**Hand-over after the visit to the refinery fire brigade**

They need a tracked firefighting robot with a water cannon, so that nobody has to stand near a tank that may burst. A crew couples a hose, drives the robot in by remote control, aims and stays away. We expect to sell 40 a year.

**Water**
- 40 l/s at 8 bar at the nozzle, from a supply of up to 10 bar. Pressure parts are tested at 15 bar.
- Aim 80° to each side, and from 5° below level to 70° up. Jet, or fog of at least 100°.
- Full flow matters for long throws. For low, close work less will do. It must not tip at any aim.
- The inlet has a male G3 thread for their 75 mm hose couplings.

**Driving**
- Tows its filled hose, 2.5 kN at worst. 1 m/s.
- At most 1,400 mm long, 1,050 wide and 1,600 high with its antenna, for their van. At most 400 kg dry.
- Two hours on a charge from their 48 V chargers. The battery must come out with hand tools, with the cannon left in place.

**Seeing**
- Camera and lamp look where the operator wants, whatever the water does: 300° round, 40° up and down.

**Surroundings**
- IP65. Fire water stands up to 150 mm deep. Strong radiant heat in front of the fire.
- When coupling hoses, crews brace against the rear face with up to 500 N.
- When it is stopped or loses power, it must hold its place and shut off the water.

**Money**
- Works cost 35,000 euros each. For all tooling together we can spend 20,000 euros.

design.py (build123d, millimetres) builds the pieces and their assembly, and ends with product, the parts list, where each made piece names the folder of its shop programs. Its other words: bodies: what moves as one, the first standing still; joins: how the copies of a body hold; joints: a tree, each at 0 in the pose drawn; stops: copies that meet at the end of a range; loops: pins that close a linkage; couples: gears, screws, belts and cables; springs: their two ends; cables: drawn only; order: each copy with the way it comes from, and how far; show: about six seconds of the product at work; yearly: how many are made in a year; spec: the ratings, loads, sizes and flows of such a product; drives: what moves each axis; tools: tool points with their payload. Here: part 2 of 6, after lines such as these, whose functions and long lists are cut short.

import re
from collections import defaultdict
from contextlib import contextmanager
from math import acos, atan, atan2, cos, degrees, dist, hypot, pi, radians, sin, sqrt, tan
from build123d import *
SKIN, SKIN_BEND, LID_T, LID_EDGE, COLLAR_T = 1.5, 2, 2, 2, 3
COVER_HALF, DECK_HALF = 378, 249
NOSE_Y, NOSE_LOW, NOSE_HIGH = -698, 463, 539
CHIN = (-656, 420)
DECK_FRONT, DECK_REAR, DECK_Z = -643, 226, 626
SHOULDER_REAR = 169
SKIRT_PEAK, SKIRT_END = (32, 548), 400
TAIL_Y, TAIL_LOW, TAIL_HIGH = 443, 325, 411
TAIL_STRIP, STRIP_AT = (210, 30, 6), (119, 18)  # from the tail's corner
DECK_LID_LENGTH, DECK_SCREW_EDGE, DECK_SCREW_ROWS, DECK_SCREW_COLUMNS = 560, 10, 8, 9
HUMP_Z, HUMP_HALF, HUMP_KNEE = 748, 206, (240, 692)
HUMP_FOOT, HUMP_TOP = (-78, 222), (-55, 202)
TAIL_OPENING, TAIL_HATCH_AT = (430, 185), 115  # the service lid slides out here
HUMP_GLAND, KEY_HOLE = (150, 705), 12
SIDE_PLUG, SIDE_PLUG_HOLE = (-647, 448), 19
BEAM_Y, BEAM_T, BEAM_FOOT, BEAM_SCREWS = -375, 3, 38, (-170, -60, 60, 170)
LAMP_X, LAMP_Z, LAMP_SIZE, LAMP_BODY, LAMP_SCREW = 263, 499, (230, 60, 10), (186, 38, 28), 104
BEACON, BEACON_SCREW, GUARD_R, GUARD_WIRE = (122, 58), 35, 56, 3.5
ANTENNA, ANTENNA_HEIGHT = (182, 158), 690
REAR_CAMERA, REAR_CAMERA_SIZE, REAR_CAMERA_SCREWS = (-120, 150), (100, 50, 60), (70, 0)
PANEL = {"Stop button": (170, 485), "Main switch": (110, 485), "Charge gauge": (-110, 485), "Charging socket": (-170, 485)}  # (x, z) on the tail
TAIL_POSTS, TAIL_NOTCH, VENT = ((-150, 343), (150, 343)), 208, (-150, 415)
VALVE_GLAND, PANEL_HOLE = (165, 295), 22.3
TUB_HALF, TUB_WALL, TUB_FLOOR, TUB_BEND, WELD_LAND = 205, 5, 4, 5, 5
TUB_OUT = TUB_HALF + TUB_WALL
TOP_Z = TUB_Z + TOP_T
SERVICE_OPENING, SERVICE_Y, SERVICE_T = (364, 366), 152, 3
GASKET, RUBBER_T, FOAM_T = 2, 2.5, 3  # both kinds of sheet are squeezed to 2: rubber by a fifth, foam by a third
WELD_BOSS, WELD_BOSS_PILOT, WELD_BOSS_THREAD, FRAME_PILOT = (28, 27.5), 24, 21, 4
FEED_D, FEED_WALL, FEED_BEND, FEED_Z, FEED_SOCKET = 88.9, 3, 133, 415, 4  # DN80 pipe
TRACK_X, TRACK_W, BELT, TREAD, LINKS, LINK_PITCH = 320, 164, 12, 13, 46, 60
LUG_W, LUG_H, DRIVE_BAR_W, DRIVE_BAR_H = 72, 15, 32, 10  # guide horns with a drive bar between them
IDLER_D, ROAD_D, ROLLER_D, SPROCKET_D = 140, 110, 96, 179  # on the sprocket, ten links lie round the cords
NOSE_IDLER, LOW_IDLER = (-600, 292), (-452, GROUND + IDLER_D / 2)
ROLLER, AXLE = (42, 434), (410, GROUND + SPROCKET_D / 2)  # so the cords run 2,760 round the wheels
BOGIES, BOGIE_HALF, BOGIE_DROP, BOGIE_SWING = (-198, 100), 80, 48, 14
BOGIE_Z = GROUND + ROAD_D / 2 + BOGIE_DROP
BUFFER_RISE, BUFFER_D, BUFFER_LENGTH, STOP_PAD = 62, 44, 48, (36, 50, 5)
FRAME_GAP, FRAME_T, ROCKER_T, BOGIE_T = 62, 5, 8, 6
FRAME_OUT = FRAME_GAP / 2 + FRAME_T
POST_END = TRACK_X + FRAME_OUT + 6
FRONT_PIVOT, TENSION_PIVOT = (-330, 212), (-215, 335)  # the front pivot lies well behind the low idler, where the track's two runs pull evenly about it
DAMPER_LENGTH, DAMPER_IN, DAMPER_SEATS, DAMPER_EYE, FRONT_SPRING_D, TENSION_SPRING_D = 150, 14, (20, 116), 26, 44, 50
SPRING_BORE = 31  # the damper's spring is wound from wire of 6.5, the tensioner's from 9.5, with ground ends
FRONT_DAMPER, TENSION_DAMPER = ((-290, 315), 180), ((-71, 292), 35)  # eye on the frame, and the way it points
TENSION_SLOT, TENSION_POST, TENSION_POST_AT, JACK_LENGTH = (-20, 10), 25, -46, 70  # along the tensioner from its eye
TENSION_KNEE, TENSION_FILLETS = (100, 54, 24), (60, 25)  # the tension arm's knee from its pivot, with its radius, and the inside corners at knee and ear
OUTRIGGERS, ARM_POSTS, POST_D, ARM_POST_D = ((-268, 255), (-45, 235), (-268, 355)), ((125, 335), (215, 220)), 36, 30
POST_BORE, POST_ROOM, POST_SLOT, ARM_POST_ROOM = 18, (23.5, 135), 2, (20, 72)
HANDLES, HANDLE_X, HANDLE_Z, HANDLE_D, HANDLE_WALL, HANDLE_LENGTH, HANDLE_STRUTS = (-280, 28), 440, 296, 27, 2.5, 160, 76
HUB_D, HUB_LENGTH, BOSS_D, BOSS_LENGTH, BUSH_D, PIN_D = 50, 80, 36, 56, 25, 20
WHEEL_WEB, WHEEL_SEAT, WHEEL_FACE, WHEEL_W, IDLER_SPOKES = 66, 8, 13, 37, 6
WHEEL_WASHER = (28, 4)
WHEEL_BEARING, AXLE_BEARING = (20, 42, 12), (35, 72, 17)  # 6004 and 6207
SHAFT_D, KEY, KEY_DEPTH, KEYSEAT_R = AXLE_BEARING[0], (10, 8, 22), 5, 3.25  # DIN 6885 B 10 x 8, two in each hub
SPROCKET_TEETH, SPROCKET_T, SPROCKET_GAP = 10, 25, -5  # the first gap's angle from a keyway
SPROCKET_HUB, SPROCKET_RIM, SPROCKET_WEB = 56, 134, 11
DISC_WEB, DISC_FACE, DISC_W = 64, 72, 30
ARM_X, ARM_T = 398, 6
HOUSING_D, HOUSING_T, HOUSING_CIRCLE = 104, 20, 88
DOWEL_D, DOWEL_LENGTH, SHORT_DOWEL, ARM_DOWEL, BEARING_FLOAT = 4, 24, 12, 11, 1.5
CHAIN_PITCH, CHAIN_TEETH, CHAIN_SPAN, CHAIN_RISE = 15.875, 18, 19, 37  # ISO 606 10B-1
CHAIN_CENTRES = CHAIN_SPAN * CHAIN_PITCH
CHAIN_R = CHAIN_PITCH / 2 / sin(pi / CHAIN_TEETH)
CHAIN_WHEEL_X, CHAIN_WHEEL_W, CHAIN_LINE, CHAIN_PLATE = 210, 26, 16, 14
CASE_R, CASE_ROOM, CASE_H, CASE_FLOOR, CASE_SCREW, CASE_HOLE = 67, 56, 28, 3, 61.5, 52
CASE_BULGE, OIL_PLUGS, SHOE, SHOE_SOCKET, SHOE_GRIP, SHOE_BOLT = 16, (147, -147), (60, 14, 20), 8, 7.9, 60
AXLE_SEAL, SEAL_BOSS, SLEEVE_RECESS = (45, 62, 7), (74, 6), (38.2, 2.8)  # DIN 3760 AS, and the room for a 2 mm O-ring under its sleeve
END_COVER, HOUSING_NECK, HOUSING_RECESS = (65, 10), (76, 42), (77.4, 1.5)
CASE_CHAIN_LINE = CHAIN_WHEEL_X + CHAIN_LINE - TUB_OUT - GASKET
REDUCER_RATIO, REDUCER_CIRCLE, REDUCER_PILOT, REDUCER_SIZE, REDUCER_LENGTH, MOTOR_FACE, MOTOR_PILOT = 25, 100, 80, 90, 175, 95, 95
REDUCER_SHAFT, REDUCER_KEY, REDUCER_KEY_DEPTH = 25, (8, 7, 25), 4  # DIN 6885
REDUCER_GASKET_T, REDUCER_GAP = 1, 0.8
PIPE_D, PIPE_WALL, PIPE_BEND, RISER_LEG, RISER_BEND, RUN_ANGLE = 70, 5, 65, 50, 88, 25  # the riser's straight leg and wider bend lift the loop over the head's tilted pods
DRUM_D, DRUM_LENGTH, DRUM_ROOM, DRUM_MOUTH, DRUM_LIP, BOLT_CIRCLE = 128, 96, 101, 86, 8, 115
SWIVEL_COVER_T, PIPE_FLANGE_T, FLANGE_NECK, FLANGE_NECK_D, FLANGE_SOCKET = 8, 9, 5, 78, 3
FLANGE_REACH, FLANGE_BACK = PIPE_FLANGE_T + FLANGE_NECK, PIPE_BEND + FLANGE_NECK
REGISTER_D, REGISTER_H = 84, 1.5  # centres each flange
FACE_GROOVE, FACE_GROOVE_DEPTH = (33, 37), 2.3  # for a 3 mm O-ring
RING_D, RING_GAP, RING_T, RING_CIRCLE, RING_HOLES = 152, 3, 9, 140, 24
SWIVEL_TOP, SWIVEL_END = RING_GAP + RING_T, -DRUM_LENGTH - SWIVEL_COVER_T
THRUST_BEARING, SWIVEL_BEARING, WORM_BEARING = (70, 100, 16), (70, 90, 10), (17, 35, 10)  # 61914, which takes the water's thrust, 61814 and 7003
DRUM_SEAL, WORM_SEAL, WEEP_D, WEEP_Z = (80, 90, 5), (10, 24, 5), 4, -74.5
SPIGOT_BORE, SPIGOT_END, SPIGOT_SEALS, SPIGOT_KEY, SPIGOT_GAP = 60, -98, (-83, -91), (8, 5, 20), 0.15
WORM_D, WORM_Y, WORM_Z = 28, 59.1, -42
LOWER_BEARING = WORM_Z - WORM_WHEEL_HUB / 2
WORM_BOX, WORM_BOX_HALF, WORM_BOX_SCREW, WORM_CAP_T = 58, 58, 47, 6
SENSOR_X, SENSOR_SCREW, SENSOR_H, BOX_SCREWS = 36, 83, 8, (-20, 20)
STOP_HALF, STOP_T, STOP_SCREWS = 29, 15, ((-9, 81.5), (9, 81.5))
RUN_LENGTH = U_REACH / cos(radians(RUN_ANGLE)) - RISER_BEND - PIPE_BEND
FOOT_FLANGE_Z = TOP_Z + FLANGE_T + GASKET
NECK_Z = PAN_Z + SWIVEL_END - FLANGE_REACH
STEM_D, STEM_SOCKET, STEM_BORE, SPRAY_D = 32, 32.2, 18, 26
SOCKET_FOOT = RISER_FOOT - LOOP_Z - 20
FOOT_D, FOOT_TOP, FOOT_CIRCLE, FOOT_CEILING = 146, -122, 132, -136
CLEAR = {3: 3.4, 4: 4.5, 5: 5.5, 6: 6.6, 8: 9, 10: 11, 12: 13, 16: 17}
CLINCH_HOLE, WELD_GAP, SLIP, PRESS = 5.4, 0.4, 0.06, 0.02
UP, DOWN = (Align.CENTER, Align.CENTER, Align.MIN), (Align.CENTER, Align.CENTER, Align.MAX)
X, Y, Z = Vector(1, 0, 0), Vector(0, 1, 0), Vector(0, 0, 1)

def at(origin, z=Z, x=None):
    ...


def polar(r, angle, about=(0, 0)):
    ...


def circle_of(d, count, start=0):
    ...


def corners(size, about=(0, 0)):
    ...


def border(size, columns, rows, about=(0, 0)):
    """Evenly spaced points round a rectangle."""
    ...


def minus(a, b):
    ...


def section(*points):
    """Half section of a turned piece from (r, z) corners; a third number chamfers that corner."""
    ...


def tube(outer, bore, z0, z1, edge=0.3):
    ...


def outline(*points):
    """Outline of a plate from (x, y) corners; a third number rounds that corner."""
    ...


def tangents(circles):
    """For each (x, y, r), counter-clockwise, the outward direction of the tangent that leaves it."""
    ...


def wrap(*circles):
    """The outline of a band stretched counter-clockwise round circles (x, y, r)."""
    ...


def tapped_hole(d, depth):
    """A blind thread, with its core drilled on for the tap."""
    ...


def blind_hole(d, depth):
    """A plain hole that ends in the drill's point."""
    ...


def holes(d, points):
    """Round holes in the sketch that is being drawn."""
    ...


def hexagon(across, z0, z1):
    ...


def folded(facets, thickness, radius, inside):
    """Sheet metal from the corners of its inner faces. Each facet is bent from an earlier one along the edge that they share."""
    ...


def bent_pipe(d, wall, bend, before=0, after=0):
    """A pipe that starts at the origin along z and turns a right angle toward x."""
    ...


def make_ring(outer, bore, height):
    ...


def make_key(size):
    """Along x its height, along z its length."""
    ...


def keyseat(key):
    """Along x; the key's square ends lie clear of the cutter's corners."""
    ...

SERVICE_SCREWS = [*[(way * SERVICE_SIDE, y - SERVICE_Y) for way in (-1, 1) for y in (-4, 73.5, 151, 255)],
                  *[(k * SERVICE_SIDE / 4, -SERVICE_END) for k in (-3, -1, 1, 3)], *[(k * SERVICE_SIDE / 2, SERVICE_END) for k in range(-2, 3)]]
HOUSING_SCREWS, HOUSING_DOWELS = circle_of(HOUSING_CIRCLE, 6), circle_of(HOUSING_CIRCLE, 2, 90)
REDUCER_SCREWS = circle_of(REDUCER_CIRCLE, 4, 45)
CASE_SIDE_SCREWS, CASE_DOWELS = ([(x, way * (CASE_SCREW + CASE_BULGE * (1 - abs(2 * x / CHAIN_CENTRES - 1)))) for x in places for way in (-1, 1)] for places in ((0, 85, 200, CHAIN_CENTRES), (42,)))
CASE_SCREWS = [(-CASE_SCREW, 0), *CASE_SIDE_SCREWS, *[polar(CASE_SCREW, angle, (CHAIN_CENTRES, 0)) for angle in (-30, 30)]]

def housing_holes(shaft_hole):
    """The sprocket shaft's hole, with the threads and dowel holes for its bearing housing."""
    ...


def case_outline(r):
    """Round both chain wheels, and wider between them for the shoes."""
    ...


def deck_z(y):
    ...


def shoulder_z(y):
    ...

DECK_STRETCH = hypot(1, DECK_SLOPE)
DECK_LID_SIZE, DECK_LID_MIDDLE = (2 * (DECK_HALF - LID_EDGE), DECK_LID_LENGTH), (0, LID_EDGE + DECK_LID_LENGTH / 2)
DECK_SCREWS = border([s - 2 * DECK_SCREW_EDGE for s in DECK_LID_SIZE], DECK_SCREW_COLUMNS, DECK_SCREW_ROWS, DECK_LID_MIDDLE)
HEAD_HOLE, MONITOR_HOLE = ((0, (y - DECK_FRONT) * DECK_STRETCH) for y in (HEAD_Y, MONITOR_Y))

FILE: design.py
TAIL_DECK = deck_z(DECK_REAR) - (TAIL_Y - DECK_REAR) * (shoulder_z(SHOULDER_REAR) - TAIL_HIGH) / (TAIL_Y - SHOULDER_REAR)
TAIL = at((0, TAIL_Y + SKIN, 0), -Y, X)
TAIL_HATCH = Pos(0, DECK_REAR, deck_z(DECK_REAR)) * Rot(degrees(atan2(TAIL_DECK - deck_z(DECK_REAR), TAIL_Y - DECK_REAR)), 0, 0) * Pos(0, TAIL_HATCH_AT)
TAIL_HATCH_SCREWS = border([s + 2 * DECK_SCREW_EDGE for s in TAIL_OPENING], 4, 2)
HUMP_LID = Pos(0, sum(HUMP_TOP) / 2, HUMP_Z)
HUMP_LID_SIZE = (2 * (HUMP_HALF - LID_EDGE), HUMP_TOP[1] - HUMP_TOP[0] - 2 * LID_EDGE)
HUMP_SCREWS = border([s - 2 * DECK_SCREW_EDGE for s in HUMP_LID_SIZE], 5, 4)
WITHIN = (0, 0, 500)
DECK_CORNERS = [(DECK_HALF, DECK_FRONT, DECK_Z), (DECK_HALF, DECK_REAR, deck_z(DECK_REAR)), (DECK_HALF, TAIL_Y, TAIL_DECK)]
SHOULDER_CORNERS = [(COVER_HALF, NOSE_Y, NOSE_HIGH), (COVER_HALF, SHOULDER_REAR, shoulder_z(SHOULDER_REAR)), (COVER_HALF, TAIL_Y, TAIL_HIGH)]
HUMP_FRONT_LEAN = (HUMP_TOP[0] - HUMP_FOOT[0]) / (HUMP_Z - deck_z(HUMP_FOOT[0]) - SKIN * DECK_STRETCH)
HUMP_FRONT = at((HUMP_GLAND[0], HUMP_TOP[0] - HUMP_FRONT_LEAN * (HUMP_Z - HUMP_GLAND[1]), HUMP_GLAND[1]), (0, -1, HUMP_FRONT_LEAN), X) * Pos(0, 0, SKIN)


def other_side(points):
    return [(-x, y, z) for x, y, z in points]


def spanning(a, b):
    """The facet that runs across the robot between two points of its right side."""
    return [a, b, *other_side([b, a])]


def make_right_cover_side():
    skirt = [(COVER_HALF, *p) for p in ((TAIL_Y, TAIL_LOW), (SKIRT_END, TAIL_LOW), SKIRT_PEAK, CHIN, (NOSE_Y, NOSE_LOW))]
    with BuildPart() as side:
        add(folded([[*SHOULDER_CORNERS, *skirt], [*SHOULDER_CORNERS[:2], *DECK_CORNERS[1::-1]]], SKIN, SKIN_BEND, WITHIN))
        with Locations(at((COVER_HALF + SKIN, *SIDE_PLUG), X)):
            Hole(SIDE_PLUG_HOLE / 2, SKIN)
    return side.part


def make_left_cover_side():
    with BuildPart() as side:
        add(make_right_cover_side())
        mirror(about=Plane.YZ, mode=Mode.REPLACE)
    return side.part


def make_blanking_plug():
    r = SIDE_PLUG_HOLE / 2
    with BuildPart() as plug:
        revolve(section((0, 0), (r - 2, 0), (r - 2, -5), (r + 0.15, -5, 0.5), (r + 0.15, 0), (r + 2, 0), (r + 2, 2, 1), (0, 2)))
    return plug.part


def make_nose_panel():
    lip, chin = (COVER_HALF, NOSE_Y, NOSE_LOW), (COVER_HALF, *CHIN)
    with BuildPart() as nose:
        add(folded([spanning(SHOULDER_CORNERS[0], lip), spanning(lip, chin), spanning(SHOULDER_CORNERS[0], DECK_CORNERS[0])], SKIN, SKIN_BEND, WITHIN))
        with BuildSketch(Plane.XZ.offset(-NOSE_Y)):
            with Locations((-LAMP_X, LAMP_Z), (LAMP_X, LAMP_Z)):
                RectangleRounded(LAMP_BODY[0] + 2, LAMP_BODY[1] + 2, 3)
                with GridLocations(2 * LAMP_SCREW, 0, 2, 1):
                    Circle(CLEAR[5] / 2)
        extrude(amount=SKIN, mode=Mode.SUBTRACT)
    return nose.part


def make_tail_strip():  # a black fender along each rear shoulder
    with BuildPart() as strip:
        with BuildSketch():
            RectangleRounded(*TAIL_STRIP[:2], 3)
        extrude(amount=TAIL_STRIP[2])
    return strip.part


def make_tail_slope():
    shoulder = [*DECK_CORNERS[1:], *SHOULDER_CORNERS[:0:-1]]
    with BuildPart() as slope:
        add(folded([spanning(*DECK_CORNERS[1:]), shoulder, other_side(shoulder)], SKIN, SKIN_BEND, WITHIN))
        with BuildSketch(TAIL_HATCH):
            RectangleRounded(*TAIL_OPENING, 8)
            with Locations(*TAIL_HATCH_SCREWS):
                Circle(CLINCH_HOLE / 2)
        extrude(amount=SKIN, mode=Mode.SUBTRACT)
    return slope.part


def make_tail_hatch():
    with BuildPart() as hatch:
        with BuildSketch():
            RectangleRounded(*[s + 4 * DECK_SCREW_EDGE for s in TAIL_OPENING], 10)
            holes(CLEAR[4], TAIL_HATCH_SCREWS)
        extrude(amount=LID_T)
    return hatch.part


def make_tail_plate():
    half = [(COVER_HALF, TAIL_LOW), (COVER_HALF, TAIL_HIGH), (DECK_HALF, TAIL_DECK)]
    with BuildPart() as plate:
        with BuildSketch():
            add(outline(*half, *[(-x, z) for x, z in half[::-1]]))
            add(wrap((0, TAIL_LOW, TAIL_NOTCH / 2), (0, FEED_Z, TAIL_NOTCH / 2)), mode=Mode.SUBTRACT)
            holes(PANEL_HOLE, PANEL.values())  # IEC 60947-5-1 panel holes
            holes(CLEAR[8], TAIL_POSTS)
        extrude(amount=SKIN)
    return plate.part


def make_deck_frame():
    length = (DECK_REAR - DECK_FRONT) * DECK_STRETCH
    with BuildPart() as deck:
        with BuildSketch():
            Rectangle(2 * DECK_HALF, length, align=(Align.CENTER, Align.MIN))
            with Locations(DECK_LID_MIDDLE):
                RectangleRounded(*[s - 4 * DECK_SCREW_EDGE for s in DECK_LID_SIZE], 10, mode=Mode.SUBTRACT)
            with Locations((0, (DECK_LID_LENGTH + length) / 2)):
                RectangleRounded(450, 270, 15, mode=Mode.SUBTRACT)  # under the hump
            holes(CLINCH_HOLE, DECK_SCREWS)
        extrude(amount=SKIN)
    return deck.part


def make_deck_lid():
    with BuildPart() as lid:
        with BuildSketch():
            with Locations(DECK_LID_MIDDLE):
                RectangleRounded(*DECK_LID_SIZE, 5)
            holes(CLEAR[4], DECK_SCREWS)
            holes(FOOT_D + 12, [HEAD_HOLE])
            holes(DRUM_D + 8, [MONITOR_HOLE])
        extrude(amount=LID_T)
    return lid.part


def make_deck_collar():
    return make_ring(FOOT_D + 22, FOOT_D + 1, COLLAR_T)


def make_hump():
    top = [Vector(HUMP_HALF, y, HUMP_Z) for y in HUMP_TOP]
    foot = [Vector(HUMP_KNEE[0], y, deck_z(y) + SKIN * DECK_STRETCH) for y in HUMP_FOOT]
    knee = [Vector(b.X, a.Y + (b.Y - a.Y) * (a.Z - HUMP_KNEE[1]) / (a.Z - b.Z), HUMP_KNEE[1]) for a, b in zip(top, foot)]
    sides = [[*top, *knee[::-1]], [*knee, *foot[::-1]]]
    flanks = [[a, *[p - X * WELD_GAP for p in (a + (k - a) * 0.01, k, b)]] for a, k, b in zip(top, knee, foot)]
    with BuildPart() as hump:
        add(folded([spanning(*top), *sides, *map(other_side, sides), *[[*flank, *other_side(flank[::-1])] for flank in flanks]], SKIN, SKIN_BEND, (0, 70, 700)))
        with BuildSketch(HUMP_LID):
            RectangleRounded(*[s - 4 * DECK_SCREW_EDGE for s in HUMP_LID_SIZE], 10)
            with Locations(minus(ANTENNA, (0, HUMP_LID.position.Y))):
                Circle(13)
            with Locations(*HUMP_SCREWS):
                Circle(CLINCH_HOLE / 2)
            with Locations(*[(x, SERVICE_Y + y - HUMP_LID.position.Y) for x, y in SERVICE_SCREWS if SERVICE_Y + y < HUMP_TOP[1]]):  # for a long key
                Circle(KEY_HOLE / 2)
        extrude(amount=SKIN, mode=Mode.SUBTRACT)
        with Locations(HUMP_FRONT):
            Hole(20.5 / 2, SKIN)
    return hump.part


def make_hump_lid():
    beacon, antenna, rear = (minus(p, (0, HUMP_LID.position.Y)) for p in (BEACON, ANTENNA, REAR_CAMERA))
    with BuildPart() as lid:
        with BuildSketch():
            RectangleRounded(*HUMP_LID_SIZE, 5)
            holes(CLEAR[4], [*HUMP_SCREWS, *[polar(BEACON_SCREW, angle, beacon) for angle in (30, 150, 270)], *corners(REAR_CAMERA_SCREWS, rear)])
            holes(CLEAR[12], [beacon, antenna, rear])
        extrude(amount=LID_T)
    return lid.part


def make_cover_beam():  # seats the cover on the tub
    z, top = TOP_Z + BEAM_T, deck_z(BEAM_Y - BEAM_T)
    ear = top - (top - shoulder_z(BEAM_Y - BEAM_T)) * 45 / (COVER_HALF - DECK_HALF)
    half = [(200, BEAM_Y, z), (200, BEAM_Y, z + 14), (DECK_HALF + 45, BEAM_Y, ear - 12), (DECK_HALF + 45, BEAM_Y, ear), (DECK_HALF, BEAM_Y, top)]
    with BuildPart() as beam:
        add(folded([[*half, *other_side(half[::-1])], spanning(half[0], (200, BEAM_Y + BEAM_FOOT, z))], BEAM_T, BEAM_T, (0, 0, top)))
        with Locations(*[(x, BEAM_Y + BEAM_FOOT - 14, z) for x in BEAM_SCREWS]):
            Hole(6 / 2, BEAM_T)
        with Locations(*[at((x, BEAM_Y, z + 40), Y) for x in (-115, 0, 115)]):
            Hole(17, BEAM_T)
    return beam.part


LAMP_LENS = (184, 34)


def make_light_bar():
    with BuildPart() as lamp:
        with BuildSketch():
            RectangleRounded(*LAMP_SIZE[:2], 3)
        extrude(amount=LAMP_SIZE[2])
        chamfer(lamp.edges().group_by(Axis.Z)[-1], 2.5)
        with BuildSketch():
            RectangleRounded(*LAMP_BODY[:2], 4)
        extrude(amount=-LAMP_BODY[2])
        with BuildSketch(Plane.XY.offset(LAMP_SIZE[2])):
            SlotOverall(*LAMP_LENS)
        extrude(amount=-5, mode=Mode.SUBTRACT)
        with GridLocations(2 * LAMP_SCREW, 0, 2, 1):
            Hole(5 / 2, 8)
    return lamp.part


def make_light_bar_lens():
    with BuildPart() as lens:
        with BuildSketch():
            SlotOverall(*LAMP_LENS)
        extrude(amount=6)
        with Locations((0, 0, 6)):
            with GridLocations(29, 0, 6, 1):
                Cone(4, 12, 4, align=DOWN, mode=Mode.SUBTRACT)
    return lens.part


def make_beacon_base():
    with BuildPart() as base:
        revolve(section((0, 0), (61, 0), (61, 6), (48, 6), (48, 36, 1), (0, 36)))
        with PolarLocations(BEACON_SCREW, 3, 30):
            Hole(4 / 2, 10)
        with PolarLocations(GUARD_R, 6):
            Hole(GUARD_WIRE / 2)
    return base.part


def make_beacon_lens():
    with BuildPart() as lens:
        revolve(section((44, 36), (47, 36), (47, 100, 6), (0, 100), (0, 97), (44, 97, 4)))
    return lens.part


def make_beacon_guard():
    with BuildPart() as guard:
        for z in (52, 110):
            revolve(tube(2 * GUARD_R + 5, 2 * GUARD_R - 5, z - 2, z + 2, 0.6))
        with PolarLocations(GUARD_R, 6):
            Cylinder(GUARD_WIRE / 2, 110, align=UP)
        with Locations((0, 0, 110)):
            with PolarLocations(0, 3, 0, 180):
                Box(2 * GUARD_R, 3, 3)
    return guard.part


def make_antenna():
    coil = [p for k in range(6) for p in ((1.5, 270 + 10 * k), (6, 272 + 10 * k), (6, 275 + 10 * k), (1.5, 277 + 10 * k))]
    with BuildPart() as antenna:
        revolve(section((0, -12), (6, -12), (6, 0), (11, 0), (11, 28), (8, 34), (8, 60), (5, 75), (4, 140), (1.5, 145), *coil, (1.5, ANTENNA_HEIGHT - 10), (3, ANTENNA_HEIGHT - 8), (3, ANTENNA_HEIGHT, 1), (0, ANTENNA_HEIGHT)))
    return antenna.part


def make_rear_camera():  # with its lamp; it looks back over what the monitor hides from the head
    width, depth, height = REAR_CAMERA_SIZE
    with BuildPart() as camera:
        with BuildSketch():
            RectangleRounded(width, depth, 8)
        extrude(amount=height)
        with BuildSketch(at((0, depth / 2, height / 2), Y, X)):
            with Locations((-28, 0)):
                Circle(12)
            with Locations((14, 0)):
                RectangleRounded(52, 40, 6)
        extrude(amount=-4, mode=Mode.SUBTRACT)
        with GridLocations(REAR_CAMERA_SCREWS[0], 0, 2, 1):
            Hole(4 / 2, 10)
    return camera.part


def make_panel_device(head, height):
    """A 22 mm panel device"""
    with BuildPart() as device:
        revolve(section((0, -36), (10, -36), (10, -14), (11, -14), (11, 0), (15, 0), (15, height / 2), (head / 2, height / 2 + 1), (head / 2, height, 2), (0, height)))
    return device.part


# ======== Running gear ========

TRACK_WHEELS = [(*NOSE_IDLER, IDLER_D / 2), (*LOW_IDLER, IDLER_D / 2), (*AXLE, SPROCKET_D / 2), (*ROLLER, ROLLER_D / 2)]
FRONT_EAR, TENSION_EAR = (polar(DAMPER_LENGTH, angle, eye) for eye, angle in (FRONT_DAMPER, TENSION_DAMPER))
PIVOT_HOLE, DAMPER_HOLE, EAR_HOLE, HUB_RING = 12.3, 10.3, 10.2, 36
PILOT_SOCKET = WELD_BOSS_PILOT + 0.1


def track_station(along):
    """The point on the belt's inside, and its outward direction, so far along the cords from a gap of the sprocket."""
    wheels, cords = TRACK_WHEELS[2:] + TRACK_WHEELS[:2], BELT / 2
    ways = tangents(wheels)
    turns = [(ways[k] - ways[k - 1]) % 360 for k in range(len(wheels))]
    runs = [sqrt(dist(a[:2], b[:2]) ** 2 - (a[2] - b[2]) ** 2) for a, b in zip(wheels, [*wheels[1:], wheels[0]])]
    length = sum(runs) + sum(radians(turn) * (wheel[2] + cords) for turn, wheel in zip(turns, wheels))
    gap = (180 - CHAIN_RISE + SPROCKET_GAP - ways[-1]) % (360 / SPROCKET_TEETH)
    left = (along * length + radians(gap) * (wheels[0][2] + cords)) % length
    for k, (*centre, r) in enumerate(wheels):
        if left <= radians(turns[k]) * (r + cords):
            angle = ways[k - 1] + degrees(left / (r + cords))
            return polar(r, angle, centre), angle
        left -= radians(turns[k]) * (r + cords)
        if left <= runs[k]:
            return polar(left, ways[k] + 90, polar(r, ways[k], centre)), ways[k]
        left -= runs[k]


def make_track():
    """Cross bars with a centre block, and slanted lugs between them; drive lugs inside."""
    station = lambda k: Location(Plane((*track_station(k / LINKS)[0], 0), x_dir=Z, z_dir=(*polar(1, track_station(k / LINKS)[1]), 0)))
    with BuildPart() as bar:
        with BuildSketch(Plane.XY.offset(BELT - 3)):
            Rectangle(TRACK_W - 20, 13)
        extrude(amount=TREAD, taper=9)
        with BuildSketch(Plane.XY.offset(BELT - 3)):
            Rectangle(38, 25)
        extrude(amount=TREAD + 3, taper=9)
    with BuildPart() as lugs:
        with BuildSketch(Plane.XY.offset(BELT - 4)):
            for way in (-1, 1):
                with Locations((way * 54, 0)):
                    Rectangle(17, 36, rotation=-way * 32)
        extrude(amount=TREAD + 3, taper=9)
    with BuildPart() as tooth:
        with BuildSketch(Plane.YZ):
            Polygon((-14, 3), (14, 3), (7, -LUG_H), (-7, -LUG_H), align=None)
        extrude(amount=LUG_W / 2, both=True)
        with Locations((0, 0, -DRIVE_BAR_H)):
            Box(DRIVE_BAR_W, 30, LUG_H, align=DOWN, mode=Mode.SUBTRACT)
    with BuildPart() as track:
        with BuildSketch():
            add(wrap(*[(y, z, r + BELT) for y, z, r in TRACK_WHEELS]))
            add(wrap(*TRACK_WHEELS), mode=Mode.SUBTRACT)
        extrude(amount=TRACK_W / 2, both=True)
        add([solid.moved(station(k + half)) for k in range(LINKS) for part, half in ((bar, 0), (tooth, 0), (lugs, 0.5)) for solid in part.solids()], clean=False)
    return track.part


def make_frame_plate():
    lobe = lambda y: [(y + 50, 172, 15), (y + 22, BOGIE_Z - 24, 18), (y - 22, BOGIE_Z - 24, 18), (y - 50, 172, 15)]
    with BuildPart() as plate:
        with BuildSketch():
            add(outline((-362, 186, 20), (-362, 292, 15), (-335, 298, 20), (-292, 384, 20), (-245, 384, 20), (-180, 348, 25), (-158, 300, 20), (-110, 304, 20), (-71, 320, 15), (-40, 300, 15),
                        (75, 300, 20), (100, 364, 20), (150, 364, 20), (252, 230, 20), (235, 185, 15), *lobe(BOGIES[1]), *lobe(BOGIES[0]), (-290, 186, 20)))
            with Locations((-156, 232), (150, 262)):
                SlotOverall(74, 42, mode=Mode.SUBTRACT)
            holes(38, [(28, 240)])
            holes(POST_D + WELD_GAP, OUTRIGGERS)
            holes(ARM_POST_D + WELD_GAP, ARM_POSTS)
            holes(PIVOT_HOLE, [FRONT_PIVOT, TENSION_PIVOT, *[(y, BOGIE_Z + rise) for y in BOGIES for rise in (0, BUFFER_RISE)]])
            holes(DAMPER_HOLE, [FRONT_DAMPER[0]])
            add(wrap(*[(*polar(along, TENSION_DAMPER[1], TENSION_DAMPER[0]), DAMPER_HOLE / 2) for along in TENSION_SLOT]), mode=Mode.SUBTRACT)
        extrude(amount=FRAME_T)
    return plate.part


def make_tension_post():  # its screw sets the track's tension, and backs off 20 to change the track
    with BuildPart() as post:
        Box(TENSION_POST, TENSION_POST, FRAME_GAP)
        with Locations(at((0, 0, 0), X)):
            Hole(12 / 2)
    return post.part


def outrigger(socket):
    bore, length, (room, depth) = POST_BORE / 2, POST_END - TUB_OUT, POST_ROOM
    mouth = [(room / 2, FRAME_PILOT + 1), (socket / 2, FRAME_PILOT + 1), (socket / 2, 0, 0.5)] if socket else [(room / 2, 0)]
    with BuildPart() as post:
        revolve(section((POST_D / 2, 0, 0.8), (POST_D / 2, length, 0.8), (bore, length, 0.8), (bore, depth), (room / 2, depth), *mouth))
    return post.part


def make_outrigger():
    return outrigger(PILOT_SOCKET)


def pilot_slot():
    with BuildSketch() as sketch:
        SlotOverall(PILOT_SOCKET + POST_SLOT, PILOT_SOCKET)
    return sketch.sketch


def make_slotted_outrigger():  # its slot points at the round socket, so the two weldments may differ by 1 mm
    with BuildPart() as post:
        add(outrigger(0))
        extrude(pilot_slot(), FRAME_PILOT + 1, mode=Mode.SUBTRACT)
    return post.part


def make_arm_post():
    length = ARM_X - 2 * TRACK_X + POST_END
    with BuildPart() as post:
        revolve(section((0, 0), (ARM_POST_D / 2, 0, 0.5), (ARM_POST_D / 2, length, 1), (0, length)))
        with Locations(at((0, 0, 0), -Z)):
            tapped_hole(12, 24)
        with Locations(at((ARM_DOWEL, 0, 0), -Z)):
            blind_hole(DOWEL_D - PRESS, DOWEL_LENGTH - ARM_T + 1)
        with Locations((0, 0, length)):
            blind_hole(*ARM_POST_ROOM)
    return post.part


def make_handle():
    return make_ring(HANDLE_D, HANDLE_D - 2 * HANDLE_WALL, HANDLE_LENGTH)


def make_handle_plug():
    stem = HANDLE_D / 2 - HANDLE_WALL + 0.3
    with BuildPart() as plug:
        revolve(section((0, 2), (HANDLE_D / 2, 2, 1), (HANDLE_D / 2, 0), (stem, 0), (stem, -12, 1), (8, -12), (8, 0), (0, 0)))
    return plug.part


def make_handle_strut():
    reach = HANDLE_X - TRACK_X - FRAME_OUT
    with BuildPart() as strut:
        with BuildSketch():
            add(outline((0, -62), (10, -62), (reach + 8, -17), (reach, 10), (0, -2)))
            add(wrap((reach, 0, 20), (14, -14, 14)))
            holes(HANDLE_D + WELD_GAP, [(reach, 0)])
            add(wrap((18, -26, 10), (50, -15, 5)), mode=Mode.SUBTRACT)
        extrude(amount=FRAME_T / 2, both=True)
    return strut.part


def make_bogie_plate():
    hubs = [(way * BOGIE_HALF, -BOGIE_DROP) for way in (-1, 1)]
    cheek = [polar(BUFFER_D / 2 + STOP_PAD[2], -BOGIE_SWING, polar(r, 90 - BOGIE_SWING)) for r in (36, 95)]
    with BuildPart() as plate:
        with BuildSketch():
            add(wrap(*[(*hub, HUB_RING) for hub in hubs], (46, 58, 12), (-46, 58, 12)))
            add(outline((*cheek[0], 5), cheek[1], (-cheek[1][0], cheek[1][1]), (-cheek[0][0], cheek[0][1], 5)), mode=Mode.SUBTRACT)
            holes(96, [(0, -88)])
            holes(HUB_D + WELD_GAP, hubs)
            holes(BOSS_D + WELD_GAP, [(0, 0)])
        extrude(amount=BOGIE_T / 2, both=True)
    return plate.part


STOP_PADS = [Rot(0, 0, -way * BOGIE_SWING) * at((way * BUFFER_D / 2, BUFFER_RISE - 2, 0), way * X, Y) for way in (-1, 1)]


def make_stop_pad():  # welded across a bogie's cheek, so that the whole length of the buffer bears
    with BuildPart() as pad:
        with BuildSketch():
            RectangleRounded(*STOP_PAD[:2], 4)
        extrude(amount=STOP_PAD[2])
    return pad.part


def make_front_rocker():
    """A leading arm: the ground's push on either idler compresses the damper."""
    nose, low, ear = (minus(p, FRONT_PIVOT) for p in (NOSE_IDLER, LOW_IDLER, FRONT_EAR))
    with BuildPart() as rocker:
        with BuildSketch():
            add(wrap((*nose, HUB_RING), (*low, HUB_RING), (*ear, 14)))
            add(wrap((0, 0, 34), (-140, 40, 20), (*low, HUB_RING)))
            add(wrap((-207, 55, 14), (-173, -5, 10), (-167, 65, 14)), mode=Mode.SUBTRACT)
            holes(HUB_D + WELD_GAP, [nose, low])
            holes(BOSS_D + WELD_GAP, [(0, 0)])
            holes(EAR_HOLE, [ear])
        extrude(amount=ROCKER_T / 2, both=True)
    return rocker.part


def make_tension_arm():
    roller, ear = minus(ROLLER, TENSION_PIVOT), minus(TENSION_EAR, TENSION_PIVOT)
    with BuildPart() as arm:
        with BuildSketch() as sketch:
            add(wrap((0, 0, 28), TENSION_KNEE))
            add(wrap(TENSION_KNEE, (*roller, 33)))
            add(wrap((*roller, 32), (*ear, 14)))
            for corner, radius in zip((polar(TENSION_KNEE[2], -70, TENSION_KNEE[:2]), polar(33, -120, roller)), TENSION_FILLETS):
                fillet(sketch.vertices().sort_by_distance((*corner, 0))[0], radius)
            holes(HUB_D + WELD_GAP, [roller])
            holes(BOSS_D + WELD_GAP, [(0, 0)])
            holes(EAR_HOLE, [ear])
        extrude(amount=ROCKER_T / 2, both=True)
    return arm.part


def make_pivot_boss():
    with BuildPart() as boss:
        revolve(tube(BOSS_D, BUSH_D, -BOSS_LENGTH / 2, BOSS_LENGTH / 2, 0.6))
    return boss.part


def make_pivot_bush():
    bore, seat, flange = (PIN_D + SLIP) / 2, (BUSH_D + 2 * PRESS) / 2, (FRAME_GAP - BOSS_LENGTH) / 2 - 0.2
    with BuildPart() as bush:
        revolve(section((bore, -16, 0.4), (seat, -16, 0.6), (seat, 0), (17, 0), (17, flange, 0.3), (bore, flange, 0.4)))
    return bush.part


def make_pivot_sleeve():
    with BuildPart() as sleeve:
        revolve(tube(PIN_D - PRESS, PIVOT_HOLE, -FRAME_GAP / 2, FRAME_GAP / 2, 0.5))
    return sleeve.part


def make_bump_stop():
    return make_ring(BUFFER_D, PIN_D - PRESS, BUFFER_LENGTH)


def make_wheel_hub():
    half, seat, shoulder = HUB_LENGTH / 2, (WHEEL_BEARING[1] - PRESS / 2) / 2, HUB_LENGTH / 2 - WHEEL_BEARING[2]
    with BuildPart() as hub:
        revolve(section((seat, -half, 0.5), (HUB_D / 2, -half, 0.8), (HUB_D / 2, half, 0.8), (seat, half, 0.5), (seat, shoulder), (19, shoulder), (19, -shoulder), (seat, -shoulder)))
    return hub.part

def make_wheel_axle():
    end, seat, shoulder = WHEEL_WEB + WHEEL_SEAT - 1, (WHEEL_BEARING[0] + PRESS / 2) / 2, HUB_LENGTH / 2 - WHEEL_BEARING[2]
    half = [(12.5, shoulder, 0.3), (seat, shoulder), (seat, HUB_LENGTH / 2), (seat - SLIP / 2, HUB_LENGTH / 2), (seat - SLIP / 2, end, 0.8), (0, end)]
    with BuildPart() as axle:
        revolve(section(*half, *[(r, -z, *edge) for r, z, *edge in half[::-1]]))
        with Locations(at((0, 0, end)), at((0, 0, -end), -Z)):
            tapped_hole(8, 20)
    return axle.part


def make_wheel_spacer():
    with BuildPart() as spacer:
        revolve(tube(26, WHEEL_BEARING[0] + 0.1, 0, WHEEL_WEB - HUB_LENGTH / 2))
    return spacer.part


def make_wheel_washer():
    with BuildPart() as washer:
        revolve(tube(WHEEL_WASHER[0], CLEAR[8], 0, WHEEL_WASHER[1], 0.5))
    return washer.part


def wheel_section(d, recess):
    """A cup, open toward the frame, whose face is dished inside its rim."""
    bore, back, rim = (WHEEL_BEARING[0] + PRESS) / 2, WHEEL_FACE - WHEEL_W, d / 2 - 6
    return section((bore, 0, 0.5), (rim, 0), (rim, back, 1), (d / 2, back, 2), (d / 2, WHEEL_FACE, 2), (recess / 2, WHEEL_FACE, 1), (recess / 2, WHEEL_SEAT), (bore, WHEEL_SEAT, 0.3))


def make_road_wheel():
    with BuildPart() as wheel:
        revolve(wheel_section(ROAD_D, ROAD_D - 14))
    return wheel.part


def make_top_roller():
    with BuildPart() as wheel:
        revolve(wheel_section(ROLLER_D, ROLLER_D - 14))
    return wheel.part


def idler_window():
    return wrap((28, 0, 7), (46, -13, 7), (46, 13, 7))


def make_idler():
    with BuildPart() as wheel:
        revolve(wheel_section(IDLER_D, IDLER_D - 18))
        with BuildSketch():
            with PolarLocations(0, IDLER_SPOKES):
                add(idler_window())
        extrude(amount=WHEEL_SEAT, mode=Mode.SUBTRACT)
    return wheel.part


PISTON = (66, 74)


def make_damper_body(spring):
    seat = spring / 2 + 1
    with BuildPart() as body:
        revolve(section((0, 8), (10, 8), (10, DAMPER_SEATS[0] - 4), (seat, DAMPER_SEATS[0] - 4), (seat, DAMPER_SEATS[0]), (14, DAMPER_SEATS[0]), (14, 92), (6.05, 92),
                        (6.05, PISTON[1]), (10.05, PISTON[1]), (10.05, PISTON[0] - DAMPER_IN), (0, PISTON[0] - DAMPER_IN)))
        with Locations(at((0, 0, 0), X)):
            Cylinder(DAMPER_EYE / 2, 24)
            Hole(14.1 / 2)
    return body.part


def make_damper_rod(spring):
    seat = spring / 2 + 1
    with BuildPart() as rod:
        revolve(section((0, PISTON[0]), (10, PISTON[0]), (10, PISTON[1]), (6, PISTON[1]), (6, DAMPER_SEATS[1]), (seat, DAMPER_SEATS[1]), (seat, DAMPER_SEATS[1] + 4), (0, DAMPER_SEATS[1] + 4)))
        with BuildSketch(Plane.YZ):
            add(outline((-11, DAMPER_SEATS[1] + 4), (11, DAMPER_SEATS[1] + 4), (11, DAMPER_LENGTH + 12, 8), (-11, DAMPER_LENGTH + 12, 8)))
            holes(10.1, [(0, DAMPER_LENGTH)])
        extrude(amount=12, both=True)
        with Locations((0, 0, DAMPER_LENGTH - 26)):
            Box(ROCKER_T + 0.6, 30, 50, align=UP, mode=Mode.SUBTRACT)
    return rod.part


def make_damper_spring(d):
    return make_ring(d, SPRING_BORE, DAMPER_SEATS[1] - DAMPER_SEATS[0])


def make_damper_spacer():
    with BuildPart() as spacer:
        revolve(section((DAMPER_HOLE / 2, 0, 0.2), (7, 0, 0.4), (7, 12.2), (10, 12.2), (10, FRAME_GAP / 2, 0.4), (DAMPER_HOLE / 2, FRAME_GAP / 2, 0.4)))
    return spacer.part


# ======== Track drive: reducer, chain and rear sprocket ========

SHAFT_START, SHAFT_END = TUB_HALF - AXLE_BEARING[2] + 1, ARM_X + ARM_T + AXLE_BEARING[2] - 1
SHAFT_KEYS = (CHAIN_WHEEL_X + CHAIN_WHEEL_W - KEY[2] / 2, TRACK_X)
KEYWAY_TOP = SHAFT_D / 2 + KEY[1] - KEY_DEPTH + 0.3


def make_sprocket_shaft():
    seat, slide = (SHAFT_D + PRESS / 2) / 2, (SHAFT_D - PRESS) / 2
    with BuildPart() as shaft:
        revolve(section((0, SHAFT_START), (seat, SHAFT_START, 1), (seat, TUB_HALF), (22, TUB_HALF, 0.3), (22, CHAIN_WHEEL_X, 0.3), (slide, CHAIN_WHEEL_X), (slide, SHAFT_END, 1), (0, SHAFT_END)))
        with BuildSketch(*[at((way * (SHAFT_D / 2 - KEY_DEPTH), 0, z), way * X, Z) for way in (-1, 1) for z in SHAFT_KEYS]):
            add(keyseat(KEY))
        extrude(amount=KEY_DEPTH, mode=Mode.SUBTRACT)
        with Locations(at((0, 0, SHAFT_END)), at((0, 0, SHAFT_START), -Z)):
            tapped_hole(12, 24)
    return shaft.part


def sprocket_outline():
    tip, root = SPROCKET_D / 2, SPROCKET_D / 2 - DRIVE_BAR_H - 3
    with BuildSketch() as sketch:
        Circle(tip)
        with PolarLocations(0, SPROCKET_TEETH, SPROCKET_GAP):
            add(outline((root, -9.5, 5), (tip + 2, -15), (tip + 2, 15), (root, 9.5, 5)), mode=Mode.SUBTRACT)
        holes(36, circle_of(94, 6, 30))
        holes(SHAFT_D + PRESS, [(0, 0)])
        Rectangle(2 * KEYWAY_TOP, KEY[0] + PRESS, mode=Mode.SUBTRACT)
    return sketch.sketch


def make_sprocket():  # its teeth drive the lugs inside the track
    with BuildPart() as sprocket:
        extrude(sprocket_outline(), SPROCKET_T / 2, both=True)
        with BuildSketch(*[Plane((0, 0, way * SPROCKET_WEB / 2), z_dir=way * Z) for way in (-1, 1)]):
            Circle(SPROCKET_RIM / 2)
            Circle(SPROCKET_HUB / 2, mode=Mode.SUBTRACT)
        extrude(amount=SPROCKET_T, mode=Mode.SUBTRACT)
    return sprocket.part


def make_sprocket_disc():
    bore, rim, back = (SHAFT_D + PRESS) / 2, SPROCKET_D / 2, DISC_FACE - DISC_W
    with BuildPart() as disc:
        revolve(section((bore, DISC_WEB, 0.5), (rim - 7, DISC_WEB), (rim - 7, back, 1), (rim, back, 2), (rim, DISC_FACE, 2), (bore, DISC_FACE, 0.5)))
    return disc.part


def make_long_spacer():
    with BuildPart() as spacer:
        revolve(tube(45, SHAFT_D + 0.1, SPROCKET_T / 2, DISC_WEB))
    return spacer.part


def make_short_spacer():
    with BuildPart() as spacer:
        revolve(tube(45, SHAFT_D + 0.1, DISC_FACE, ARM_X + ARM_T - TRACK_X))
    return spacer.part


def make_seal_sleeve():  # the chain case's seal runs on it, and the O-ring in its recess shuts the way along the shaft
    bore, r, start, end = (SHAFT_D + 3 * PRESS) / 2, AXLE_SEAL[0] / 2, CHAIN_WHEEL_X + CHAIN_WHEEL_W, TRACK_X - DISC_FACE
    recess, ledge = SLEEVE_RECESS[0] / 2, end - SLEEVE_RECESS[1]
    with BuildPart() as sleeve:
        revolve(section((bore, start, 0.3), (r, start, 1), (r, end, 0.3), (recess, end, 0.3), (recess, ledge), (bore, ledge)))
    return sleeve.part


def make_end_washer():
    with BuildPart() as washer:
        revolve(tube(44, CLEAR[12], 0, 4, 0.5))
    return washer.part


def axle_housing(*points):
    with BuildPart() as housing:
        revolve(section((HOUSING_D / 2, 0, 0.5), (HOUSING_D / 2, HOUSING_T, 1.5), *points))
        with Locations(*HOUSING_SCREWS):
            Hole(CLEAR[5] / 2)
        with Locations(*HOUSING_DOWELS):
            Hole((DOWEL_D + PRESS) / 2)
    return housing.part


def make_bearing_housing():  # its bearing locates the shaft; an O-ring on its face and a cover in its neck keep the chain's oil in
    seat, width, cover, (neck, end), (recess, depth) = (AXLE_BEARING[1] - PRESS / 2) / 2, AXLE_BEARING[2], END_COVER[0] / 2, HOUSING_NECK, HOUSING_RECESS
    return axle_housing((neck / 2, HOUSING_T), (neck / 2, end, 1), (cover, end, 0.8), (cover, end - END_COVER[1]), (31.5, end - END_COVER[1]), (31.5, width),
                        (seat, width), (seat, depth, 0.3), (recess / 2, depth), (recess / 2, 0))


def make_end_cover():
    r, height = END_COVER[0] / 2, END_COVER[1]
    with BuildPart() as cover:
        revolve(section((r - 2, 0), (r + 0.1, 0, 0.5), (r + 0.1, height, 0.5), (0, height), (0, height - 2), (r - 2, height - 2)))
    return cover.part


def make_outer_housing():  # its bearing is free to slide either way
    seat, depth = (AXLE_BEARING[1] + PRESS) / 2, AXLE_BEARING[2] + BEARING_FLOAT
    return axle_housing((32, HOUSING_T, 0.3), (32, depth), (seat, depth), (seat, 0, 0.5))


def make_rear_arm():
    with BuildPart() as arm:
        with BuildSketch():
            add(wrap((*ARM_POSTS[0], 26), (*ARM_POSTS[1], 26), (*AXLE, HOUSING_D / 2 + 4)))
            add(wrap((218, 270, 7), (290, 192, 16), (318, 186, 14)), mode=Mode.SUBTRACT)
            holes(CLEAR[12], ARM_POSTS)
            holes(DOWEL_D + PRESS, [(y, z + ARM_DOWEL) for y, z in ARM_POSTS])  # reamed with the posts once the shaft turns freely
            housing_holes(AXLE_BEARING[1] + 1)
        extrude(amount=ARM_T)
    return arm.part


SHOE_WAYS = [at((CHAIN_CENTRES / 2, 0, CASE_CHAIN_LINE), way * Y, way * X) for way in (-1, 1)]
OIL_PORTS = [at((*polar(CASE_R, angle), CASE_CHAIN_LINE), polar(1, angle)) for angle in OIL_PLUGS]
BREATHER_PORT = at((CHAIN_CENTRES + CASE_R, 0, CASE_CHAIN_LINE), X, Y)
SHOE_FACE = CHAIN_R + CHAIN_PLATE / 2
SEAL_FACE = CASE_H + SEAL_BOSS[1]


def make_chain_case():  # an oil bath: the rear plug fills it to its level, the lower one drains it, and it breathes at its top, above wading depth
    with BuildPart() as case:
        extrude(case_outline(CASE_R), CASE_H)
        extrude(case_outline(CASE_ROOM), CASE_H - CASE_FLOOR, mode=Mode.SUBTRACT)
        with Locations((0, 0, SEAL_FACE)):
            Cylinder(SEAL_BOSS[0] / 2, SEAL_BOSS[1], align=DOWN)
            Hole(AXLE_SEAL[1] / 2, AXLE_SEAL[2])
        Hole(CASE_HOLE / 2)
        with Locations(*[at((*p, 0), -Z) for p in CASE_DOWELS]):  # they centre the seal on the shaft
            blind_hole(DOWEL_D + PRESS, SHORT_DOWEL - TUB_WALL)
        with Locations(*CASE_SCREWS):
            Hole(CLEAR[5] / 2)
        with Locations(*[way * Pos(0, 0, CASE_R + CASE_BULGE) for way in SHOE_WAYS]):
            Hole(8 / 2, 13)
        with Locations(*OIL_PORTS, BREATHER_PORT):
            Hole(12 / 2, 13)
    return case.part


def make_chain_shoe():  # one on each strand, since the drive reverses; its screw takes up the slack from outside
    length, height, width = SHOE
    with BuildPart() as shoe:
        with BuildSketch():
            with BuildLine():
                ThreePointArc((-length / 2, 5), (0, 0), (length / 2, 5))
                Polyline((length / 2, 5), (length / 2, height), (-length / 2, height), (-length / 2, 5))
            make_face()
        extrude(amount=width / 2, both=True)
        with Locations(at((0, height, 0), Y)):
            blind_hole(SHOE_GRIP, SHOE_SOCKET)
    return shoe.part


def make_case_gasket():
    with BuildPart() as gasket:
        with BuildSketch():
            add(case_outline(CASE_R))
            add(case_outline(CASE_ROOM), mode=Mode.SUBTRACT)
            holes(CLEAR[5], CASE_SCREWS)
            holes(CLEAR[4], CASE_DOWELS)
        extrude(amount=RUBBER_T)
    return gasket.part


def make_breather():
    with BuildPart() as breather:
        revolve(section((0, -9), (6, -9, 0.6), (6, 0), (5, 0), (5, 9), (8, 9), (8, 18, 2), (0, 18)))
        add(hexagon(17, 0, 6))
    return breather.part


def make_reducer_gasket():  # parts the chain's oil from the tub
    with BuildPart() as gasket:
        with BuildSketch():
            RectangleRounded(REDUCER_SIZE + 2, REDUCER_SIZE + 2, 6)
            holes(REDUCER_PILOT + WELD_GAP, [(0, 0)])
            holes(CLEAR[6], REDUCER_SCREWS)
        extrude(amount=REDUCER_GASKET_T)
    return gasket.part


def chain_wheel(bore, key, key_depth, keys):
    with BuildPart() as wheel:
        with BuildSketch(Plane.XY.offset(CHAIN_LINE)):
            Circle(CHAIN_R + 4)
            holes(10.4, circle_of(2 * CHAIN_R, CHAIN_TEETH, 180 / CHAIN_TEETH))
        extrude(amount=4.5, both=True)
        Cylinder(27.5, CHAIN_WHEEL_W, align=UP)
        Hole((bore + PRESS) / 2)
        with PolarLocations(0, keys):
            Box(bore / 2 + key[1] - key_depth + 0.3, key[0] + PRESS, CHAIN_WHEEL_W, align=(Align.MIN, Align.CENTER, Align.MIN), mode=Mode.SUBTRACT)
        with Locations(at((0, 27.5, 5), Y)):
            Hole(6 / 2, 29.5 - bore / 2)
    return wheel.part


def make_chain_wheel():
    return chain_wheel(SHAFT_D, KEY, KEY_DEPTH, 2)


def make_drive_wheel():
    return chain_wheel(REDUCER_SHAFT, REDUCER_KEY, REDUCER_KEY_DEPTH, 1)


def make_chain():
    step = 360 / CHAIN_TEETH
    rollers = [(CHAIN_PITCH * k, way * CHAIN_R) for k in range(1, CHAIN_SPAN) for way in (-1, 1)]
    rollers += [polar(CHAIN_R, start + step * k, (x, 0)) for x, start in ((0, 90), (CHAIN_CENTRES, -90)) for k in range(CHAIN_TEETH // 2 + 1)]
    with BuildPart() as chain:
        with BuildSketch(Plane.XY.offset(4.9), Plane.XY.offset(-9.5)):
            add(wrap(*[(x, 0, SHOE_FACE) for x in (0, CHAIN_CENTRES)]))
            add(wrap(*[(x, 0, SHOE_FACE - CHAIN_PLATE) for x in (0, CHAIN_CENTRES)]), mode=Mode.SUBTRACT)
        extrude(amount=4.6)
        with Locations(*rollers):
            Cylinder(5.08, 12)
    return chain.part


MOTOR_AXIS, REDUCER_X = REDUCER_SIZE / 2 - REDUCER_LENGTH, TUB_HALF - REDUCER_GAP
MOTOR_SCREWS = corners((92, 92))
MOTOR_FLANGE, MOTOR_PLUGS = at((MOTOR_FACE, 0, MOTOR_AXIS), X, Y), (120, 175)


def make_reducer():
    """From the mounting face back: output bearings, two planetary stages and the bevel stage, whose input lies along x"""
    with BuildPart() as case:
        with Locations((0, 0, MOTOR_AXIS)):
            Box(REDUCER_SIZE, REDUCER_SIZE, REDUCER_SIZE)
        chamfer(case.edges().filter_by(Axis.X), 4)
        Cylinder(REDUCER_SIZE / 2 - 1, REDUCER_LENGTH - REDUCER_SIZE, align=DOWN)
        with BuildSketch():
            RectangleRounded(REDUCER_SIZE, REDUCER_SIZE, 5)
        extrude(amount=-16)
        Cylinder(REDUCER_PILOT / 2, TUB_WALL, align=UP)
        with Locations(MOTOR_FLANGE):
            Cylinder(38, MOTOR_FACE - REDUCER_SIZE / 2, align=DOWN)
        with BuildSketch(MOTOR_FLANGE):
            RectangleRounded(110, 110, 8)
        extrude(amount=-22)
        Hole(15.1, 15 - MOTOR_AXIS)
        with Locations(*REDUCER_SCREWS):
            Hole(6 / 2, 13)
        with Locations(MOTOR_FLANGE):
            Hole((MOTOR_PILOT + SLIP) / 2, 3)
            Hole(15.1, 8)
            with Locations((0, 0, -8)):
                Cylinder(17.1, MOTOR_FACE - 23.5, align=DOWN, mode=Mode.SUBTRACT)
            with Locations(*MOTOR_SCREWS):
                Hole(8 / 2, 16)
    return case.part


def make_reducer_output():  # with its key
    r, start = REDUCER_SHAFT / 2, CHAIN_WHEEL_X - REDUCER_X
    with BuildPart() as shaft:
        revolve(section((0, MOTOR_AXIS - 14.9), (15, MOTOR_AXIS - 14.9), (15, start), (r, start), (r, start + CHAIN_WHEEL_W, 0.5), (0, start + CHAIN_WHEEL_W)))
        with Locations((r - REDUCER_KEY_DEPTH, 0, start + REDUCER_KEY[2] / 2)):
            add(make_key(REDUCER_KEY))
    return shaft.part


def make_reducer_input():  # keyed socket for the motor's shaft
    with BuildPart() as hub:
        revolve(section((0, 15.6 - MOTOR_FACE), (17, 15.6 - MOTOR_FACE), (17, -8.05), (15, -8.05), (15, -3), (9.5, -3, 0.5), (9.5, -36), (0, -36)))
        Box(12.3, 6, 36, align=(Align.MIN, Align.CENTER, Align.MAX), mode=Mode.SUBTRACT)
    return hub.part


def make_track_motor():  # with brake and encoder at its tail
    with BuildPart() as motor:
        with BuildSketch():
            RectangleRounded(110, 110, 8)
            holes(CLEAR[8], MOTOR_SCREWS)
        extrude(amount=12)
        Cylinder(MOTOR_PILOT / 2, 2.5, align=DOWN)
        revolve(section((0, 12), (52, 12), (52, 150), (48, 150), (48, 196), (38, 196), (38, 226, 4), (0, 226)))
        with Locations(*[(0, 0, z) for z in MOTOR_PLUGS]):
            Box(2 * 56, 24, 28)
        Hole(9.55, 20)
        with Locations((0, 0, 20)):
            Cylinder(12.1, 120, align=UP, mode=Mode.SUBTRACT)
    return motor.part


def make_motor_shaft():  # with its 6 x 6 key
    with BuildPart() as shaft:
        revolve(section((0, -35), (9.5, -35, 0.8), (9.5, 20.05), (12, 20.05), (12, 139.95), (0, 139.95)))
        with Locations((6, 0, -19)):
            add(make_key((6, 6, 25)))
    return shaft.part


# ======== Monitor: two like swivels, the looped waterway, the nozzle and the sprinkler stem ========

FLANGE_SCREWS = circle_of(BOLT_CIRCLE, 6, 30)
WORM_BOX_SCREWS = corners((WORM_BOX_SCREW, WORM_BOX_SCREW))
WORM_BOX_TOP, WORM_BOX_BACK = WORM_Z + WORM_BOX / 2, WORM_Y + WORM_BOX / 2
WORM_ENDS = (-WORM_BOX_HALF, WORM_BOX_HALF - 3)
CIRCLIP_Z = LOWER_BEARING - SWIVEL_BEARING[2]
SPIGOT_KEY_DEPTH = 2.5
GREASE_PORT = at((0, WORM_BOX_BACK, WORM_Z), Y)
WEEP = at((0, -DRUM_D / 2, WEEP_Z), -Y)  # what passes the water seals runs out here, short of the bearings


def seal_groove(r, z):
    """Corners of a groove for a 3 mm O-ring in a round of that radius, in the order of rising z."""
    return [(r, z - 2), (r - 2.4, z - 2), (r - 2.4, z + 2), (r, z + 2)]


def make_monitor_neck():
    z0, top = 3, NECK_Z - FOOT_FLANGE_Z
    with BuildPart() as neck:
        revolve(section((FEED_D / 2 - FEED_WALL, z0), (FEED_D / 2, z0, 0.5), (FEED_D / 2, 30), (PIPE_D / 2, 58), (PIPE_D / 2, top), (PIPE_D / 2 - PIPE_WALL, top), (PIPE_D / 2 - PIPE_WALL, 57), (FEED_D / 2 - FEED_WALL, 29)))
    return neck.part


def make_pipe_flange():  # the pipe is welded into its socket, then its face is machined
    bore, socket, recess = PIPE_D / 2 - PIPE_WALL, (PIPE_D + WELD_GAP) / 2, REGISTER_D / 2 + 0.05
    with BuildPart() as flange:
        revolve(section((bore, REGISTER_H), (recess, REGISTER_H), (recess, 0), (DRUM_D / 2, 0), (DRUM_D / 2, PIPE_FLANGE_T, 1), (FLANGE_NECK_D / 2, PIPE_FLANGE_T),
                        (FLANGE_NECK_D / 2, FLANGE_REACH + FLANGE_SOCKET, 0.5), (socket, FLANGE_REACH + FLANGE_SOCKET, 0.5), (socket, FLANGE_REACH), (bore, FLANGE_REACH)))
        add(make_ring(2 * FACE_GROOVE[1], 2 * FACE_GROOVE[0], REGISTER_H + FACE_GROOVE_DEPTH), mode=Mode.SUBTRACT)
        with Locations(*FLANGE_SCREWS):
            Hole(CLEAR[6] / 2)
    return flange.part


def make_elbow():
    return bent_pipe(PIPE_D, PIPE_WALL, PIPE_BEND)


def make_riser_bend():
    with BuildPart() as bend:
        add(Pos(0, 0, -RISER_LEG) * bent_pipe(PIPE_D, PIPE_WALL, RISER_BEND, RISER_LEG, RUN_LENGTH))
        with Locations((0, 0, SOCKET_FOOT)):
            Cylinder(STEM_SOCKET / 2, RISER_BEND, align=UP, mode=Mode.SUBTRACT)
    return bend.part


def drum_outline():
    with BuildSketch() as sketch:
        Circle(DRUM_D / 2)
        add(outline((-WORM_BOX_HALF, 0), (WORM_BOX_HALF, 0), (WORM_BOX_HALF, WORM_BOX_BACK, 2), (-WORM_BOX_HALF, WORM_BOX_BACK, 2)))
        fillet([v for v in sketch.vertices() if abs(abs(v.X) - WORM_BOX_HALF) < 0.01 and 0 < v.Y < WORM_Y], 12)
    return sketch.sketch


def make_swivel_drum():
    seat, seal = (THRUST_BEARING[1] - PRESS / 2) / 2, DRUM_SEAL[1] / 2
    with BuildPart() as drum:
        Cylinder(DRUM_D / 2, DRUM_LENGTH, align=DOWN)
        with BuildSketch(Plane.XY.offset(WORM_Z)):
            add(drum_outline())
        extrude(amount=WORM_BOX / 2, both=True)
        room = -DRUM_LIP - THRUST_BEARING[2]
        revolve(section((0, 0), (seal, 0), (seal, -DRUM_SEAL[2]), (DRUM_MOUTH / 2, -DRUM_SEAL[2]), (DRUM_MOUTH / 2, -DRUM_LIP), (seat, -DRUM_LIP), (seat, room),
                        (DRUM_ROOM / 2, room), (DRUM_ROOM / 2, -DRUM_LENGTH), (0, -DRUM_LENGTH)), mode=Mode.SUBTRACT)
        with Locations(at((0, WORM_Y, WORM_Z), X)):
            Hole((WORM_BEARING[1] - PRESS / 2) / 2)
        with Locations(*[at((way * WORM_BOX_HALF, WORM_Y + y, WORM_Z + z), way * X) for way in (-1, 1) for y, z in WORM_BOX_SCREWS]):
            tapped_hole(4, 9)
        with Locations(*[at((*p, -DRUM_LENGTH), -Z) for p in FLANGE_SCREWS]):
            tapped_hole(6, 10)
        with Locations(*[(way * SENSOR_X, SENSOR_SCREW, WORM_BOX_TOP) for way in (-1, 1)]):
            tapped_hole(3, 7)
        with Locations(*[at((x, WORM_BOX_BACK, WORM_Z + 20), Y) for x in BOX_SCREWS]):
            tapped_hole(5, 9)
        with Locations(*[(*p, WORM_BOX_TOP) for p in STOP_SCREWS]):
            tapped_hole(5, 11)
        with Locations(GREASE_PORT):
            Hole(6 / 2, 13)
        with Locations(WEEP):
            Hole(WEEP_D / 2, 15)
    return drum.part


def make_spigot():
    r, neck = (SWIVEL_BEARING[0] + PRESS / 2) / 2, DRUM_SEAL[0] / 2
    nose, top = (SWIVEL_BEARING[0] + SLIP) / 2 - SPIGOT_GAP, SWIVEL_TOP + REGISTER_H
    with BuildPart() as spigot:
        revolve(section((SPIGOT_BORE / 2, SPIGOT_END, 1), (nose, SPIGOT_END, 1), *seal_groove(nose, SPIGOT_SEALS[1]), *seal_groove(nose, SPIGOT_SEALS[0]), (nose, CIRCLIP_Z - 2.65), (33.5, CIRCLIP_Z - 2.65), (33.5, CIRCLIP_Z), (r, CIRCLIP_Z),
                        (r, -DRUM_LIP), (neck, -DRUM_LIP, 1), (neck, RING_GAP), (RING_D / 2, RING_GAP, 1), (RING_D / 2, SWIVEL_TOP, 1), (REGISTER_D / 2, SWIVEL_TOP), (REGISTER_D / 2, top, 0.3), (SPIGOT_BORE / 2, top, 1)))
        with Locations(*circle_of(BOLT_CIRCLE, 6), *circle_of(RING_CIRCLE, RING_HOLES)):
            Hole(6 / 2)
        with BuildSketch(at((r - SPIGOT_KEY_DEPTH, 0, WORM_Z), X, Z)):
            add(keyseat(SPIGOT_KEY))
        extrude(amount=SPIGOT_KEY_DEPTH, mode=Mode.SUBTRACT)
    return spigot.part
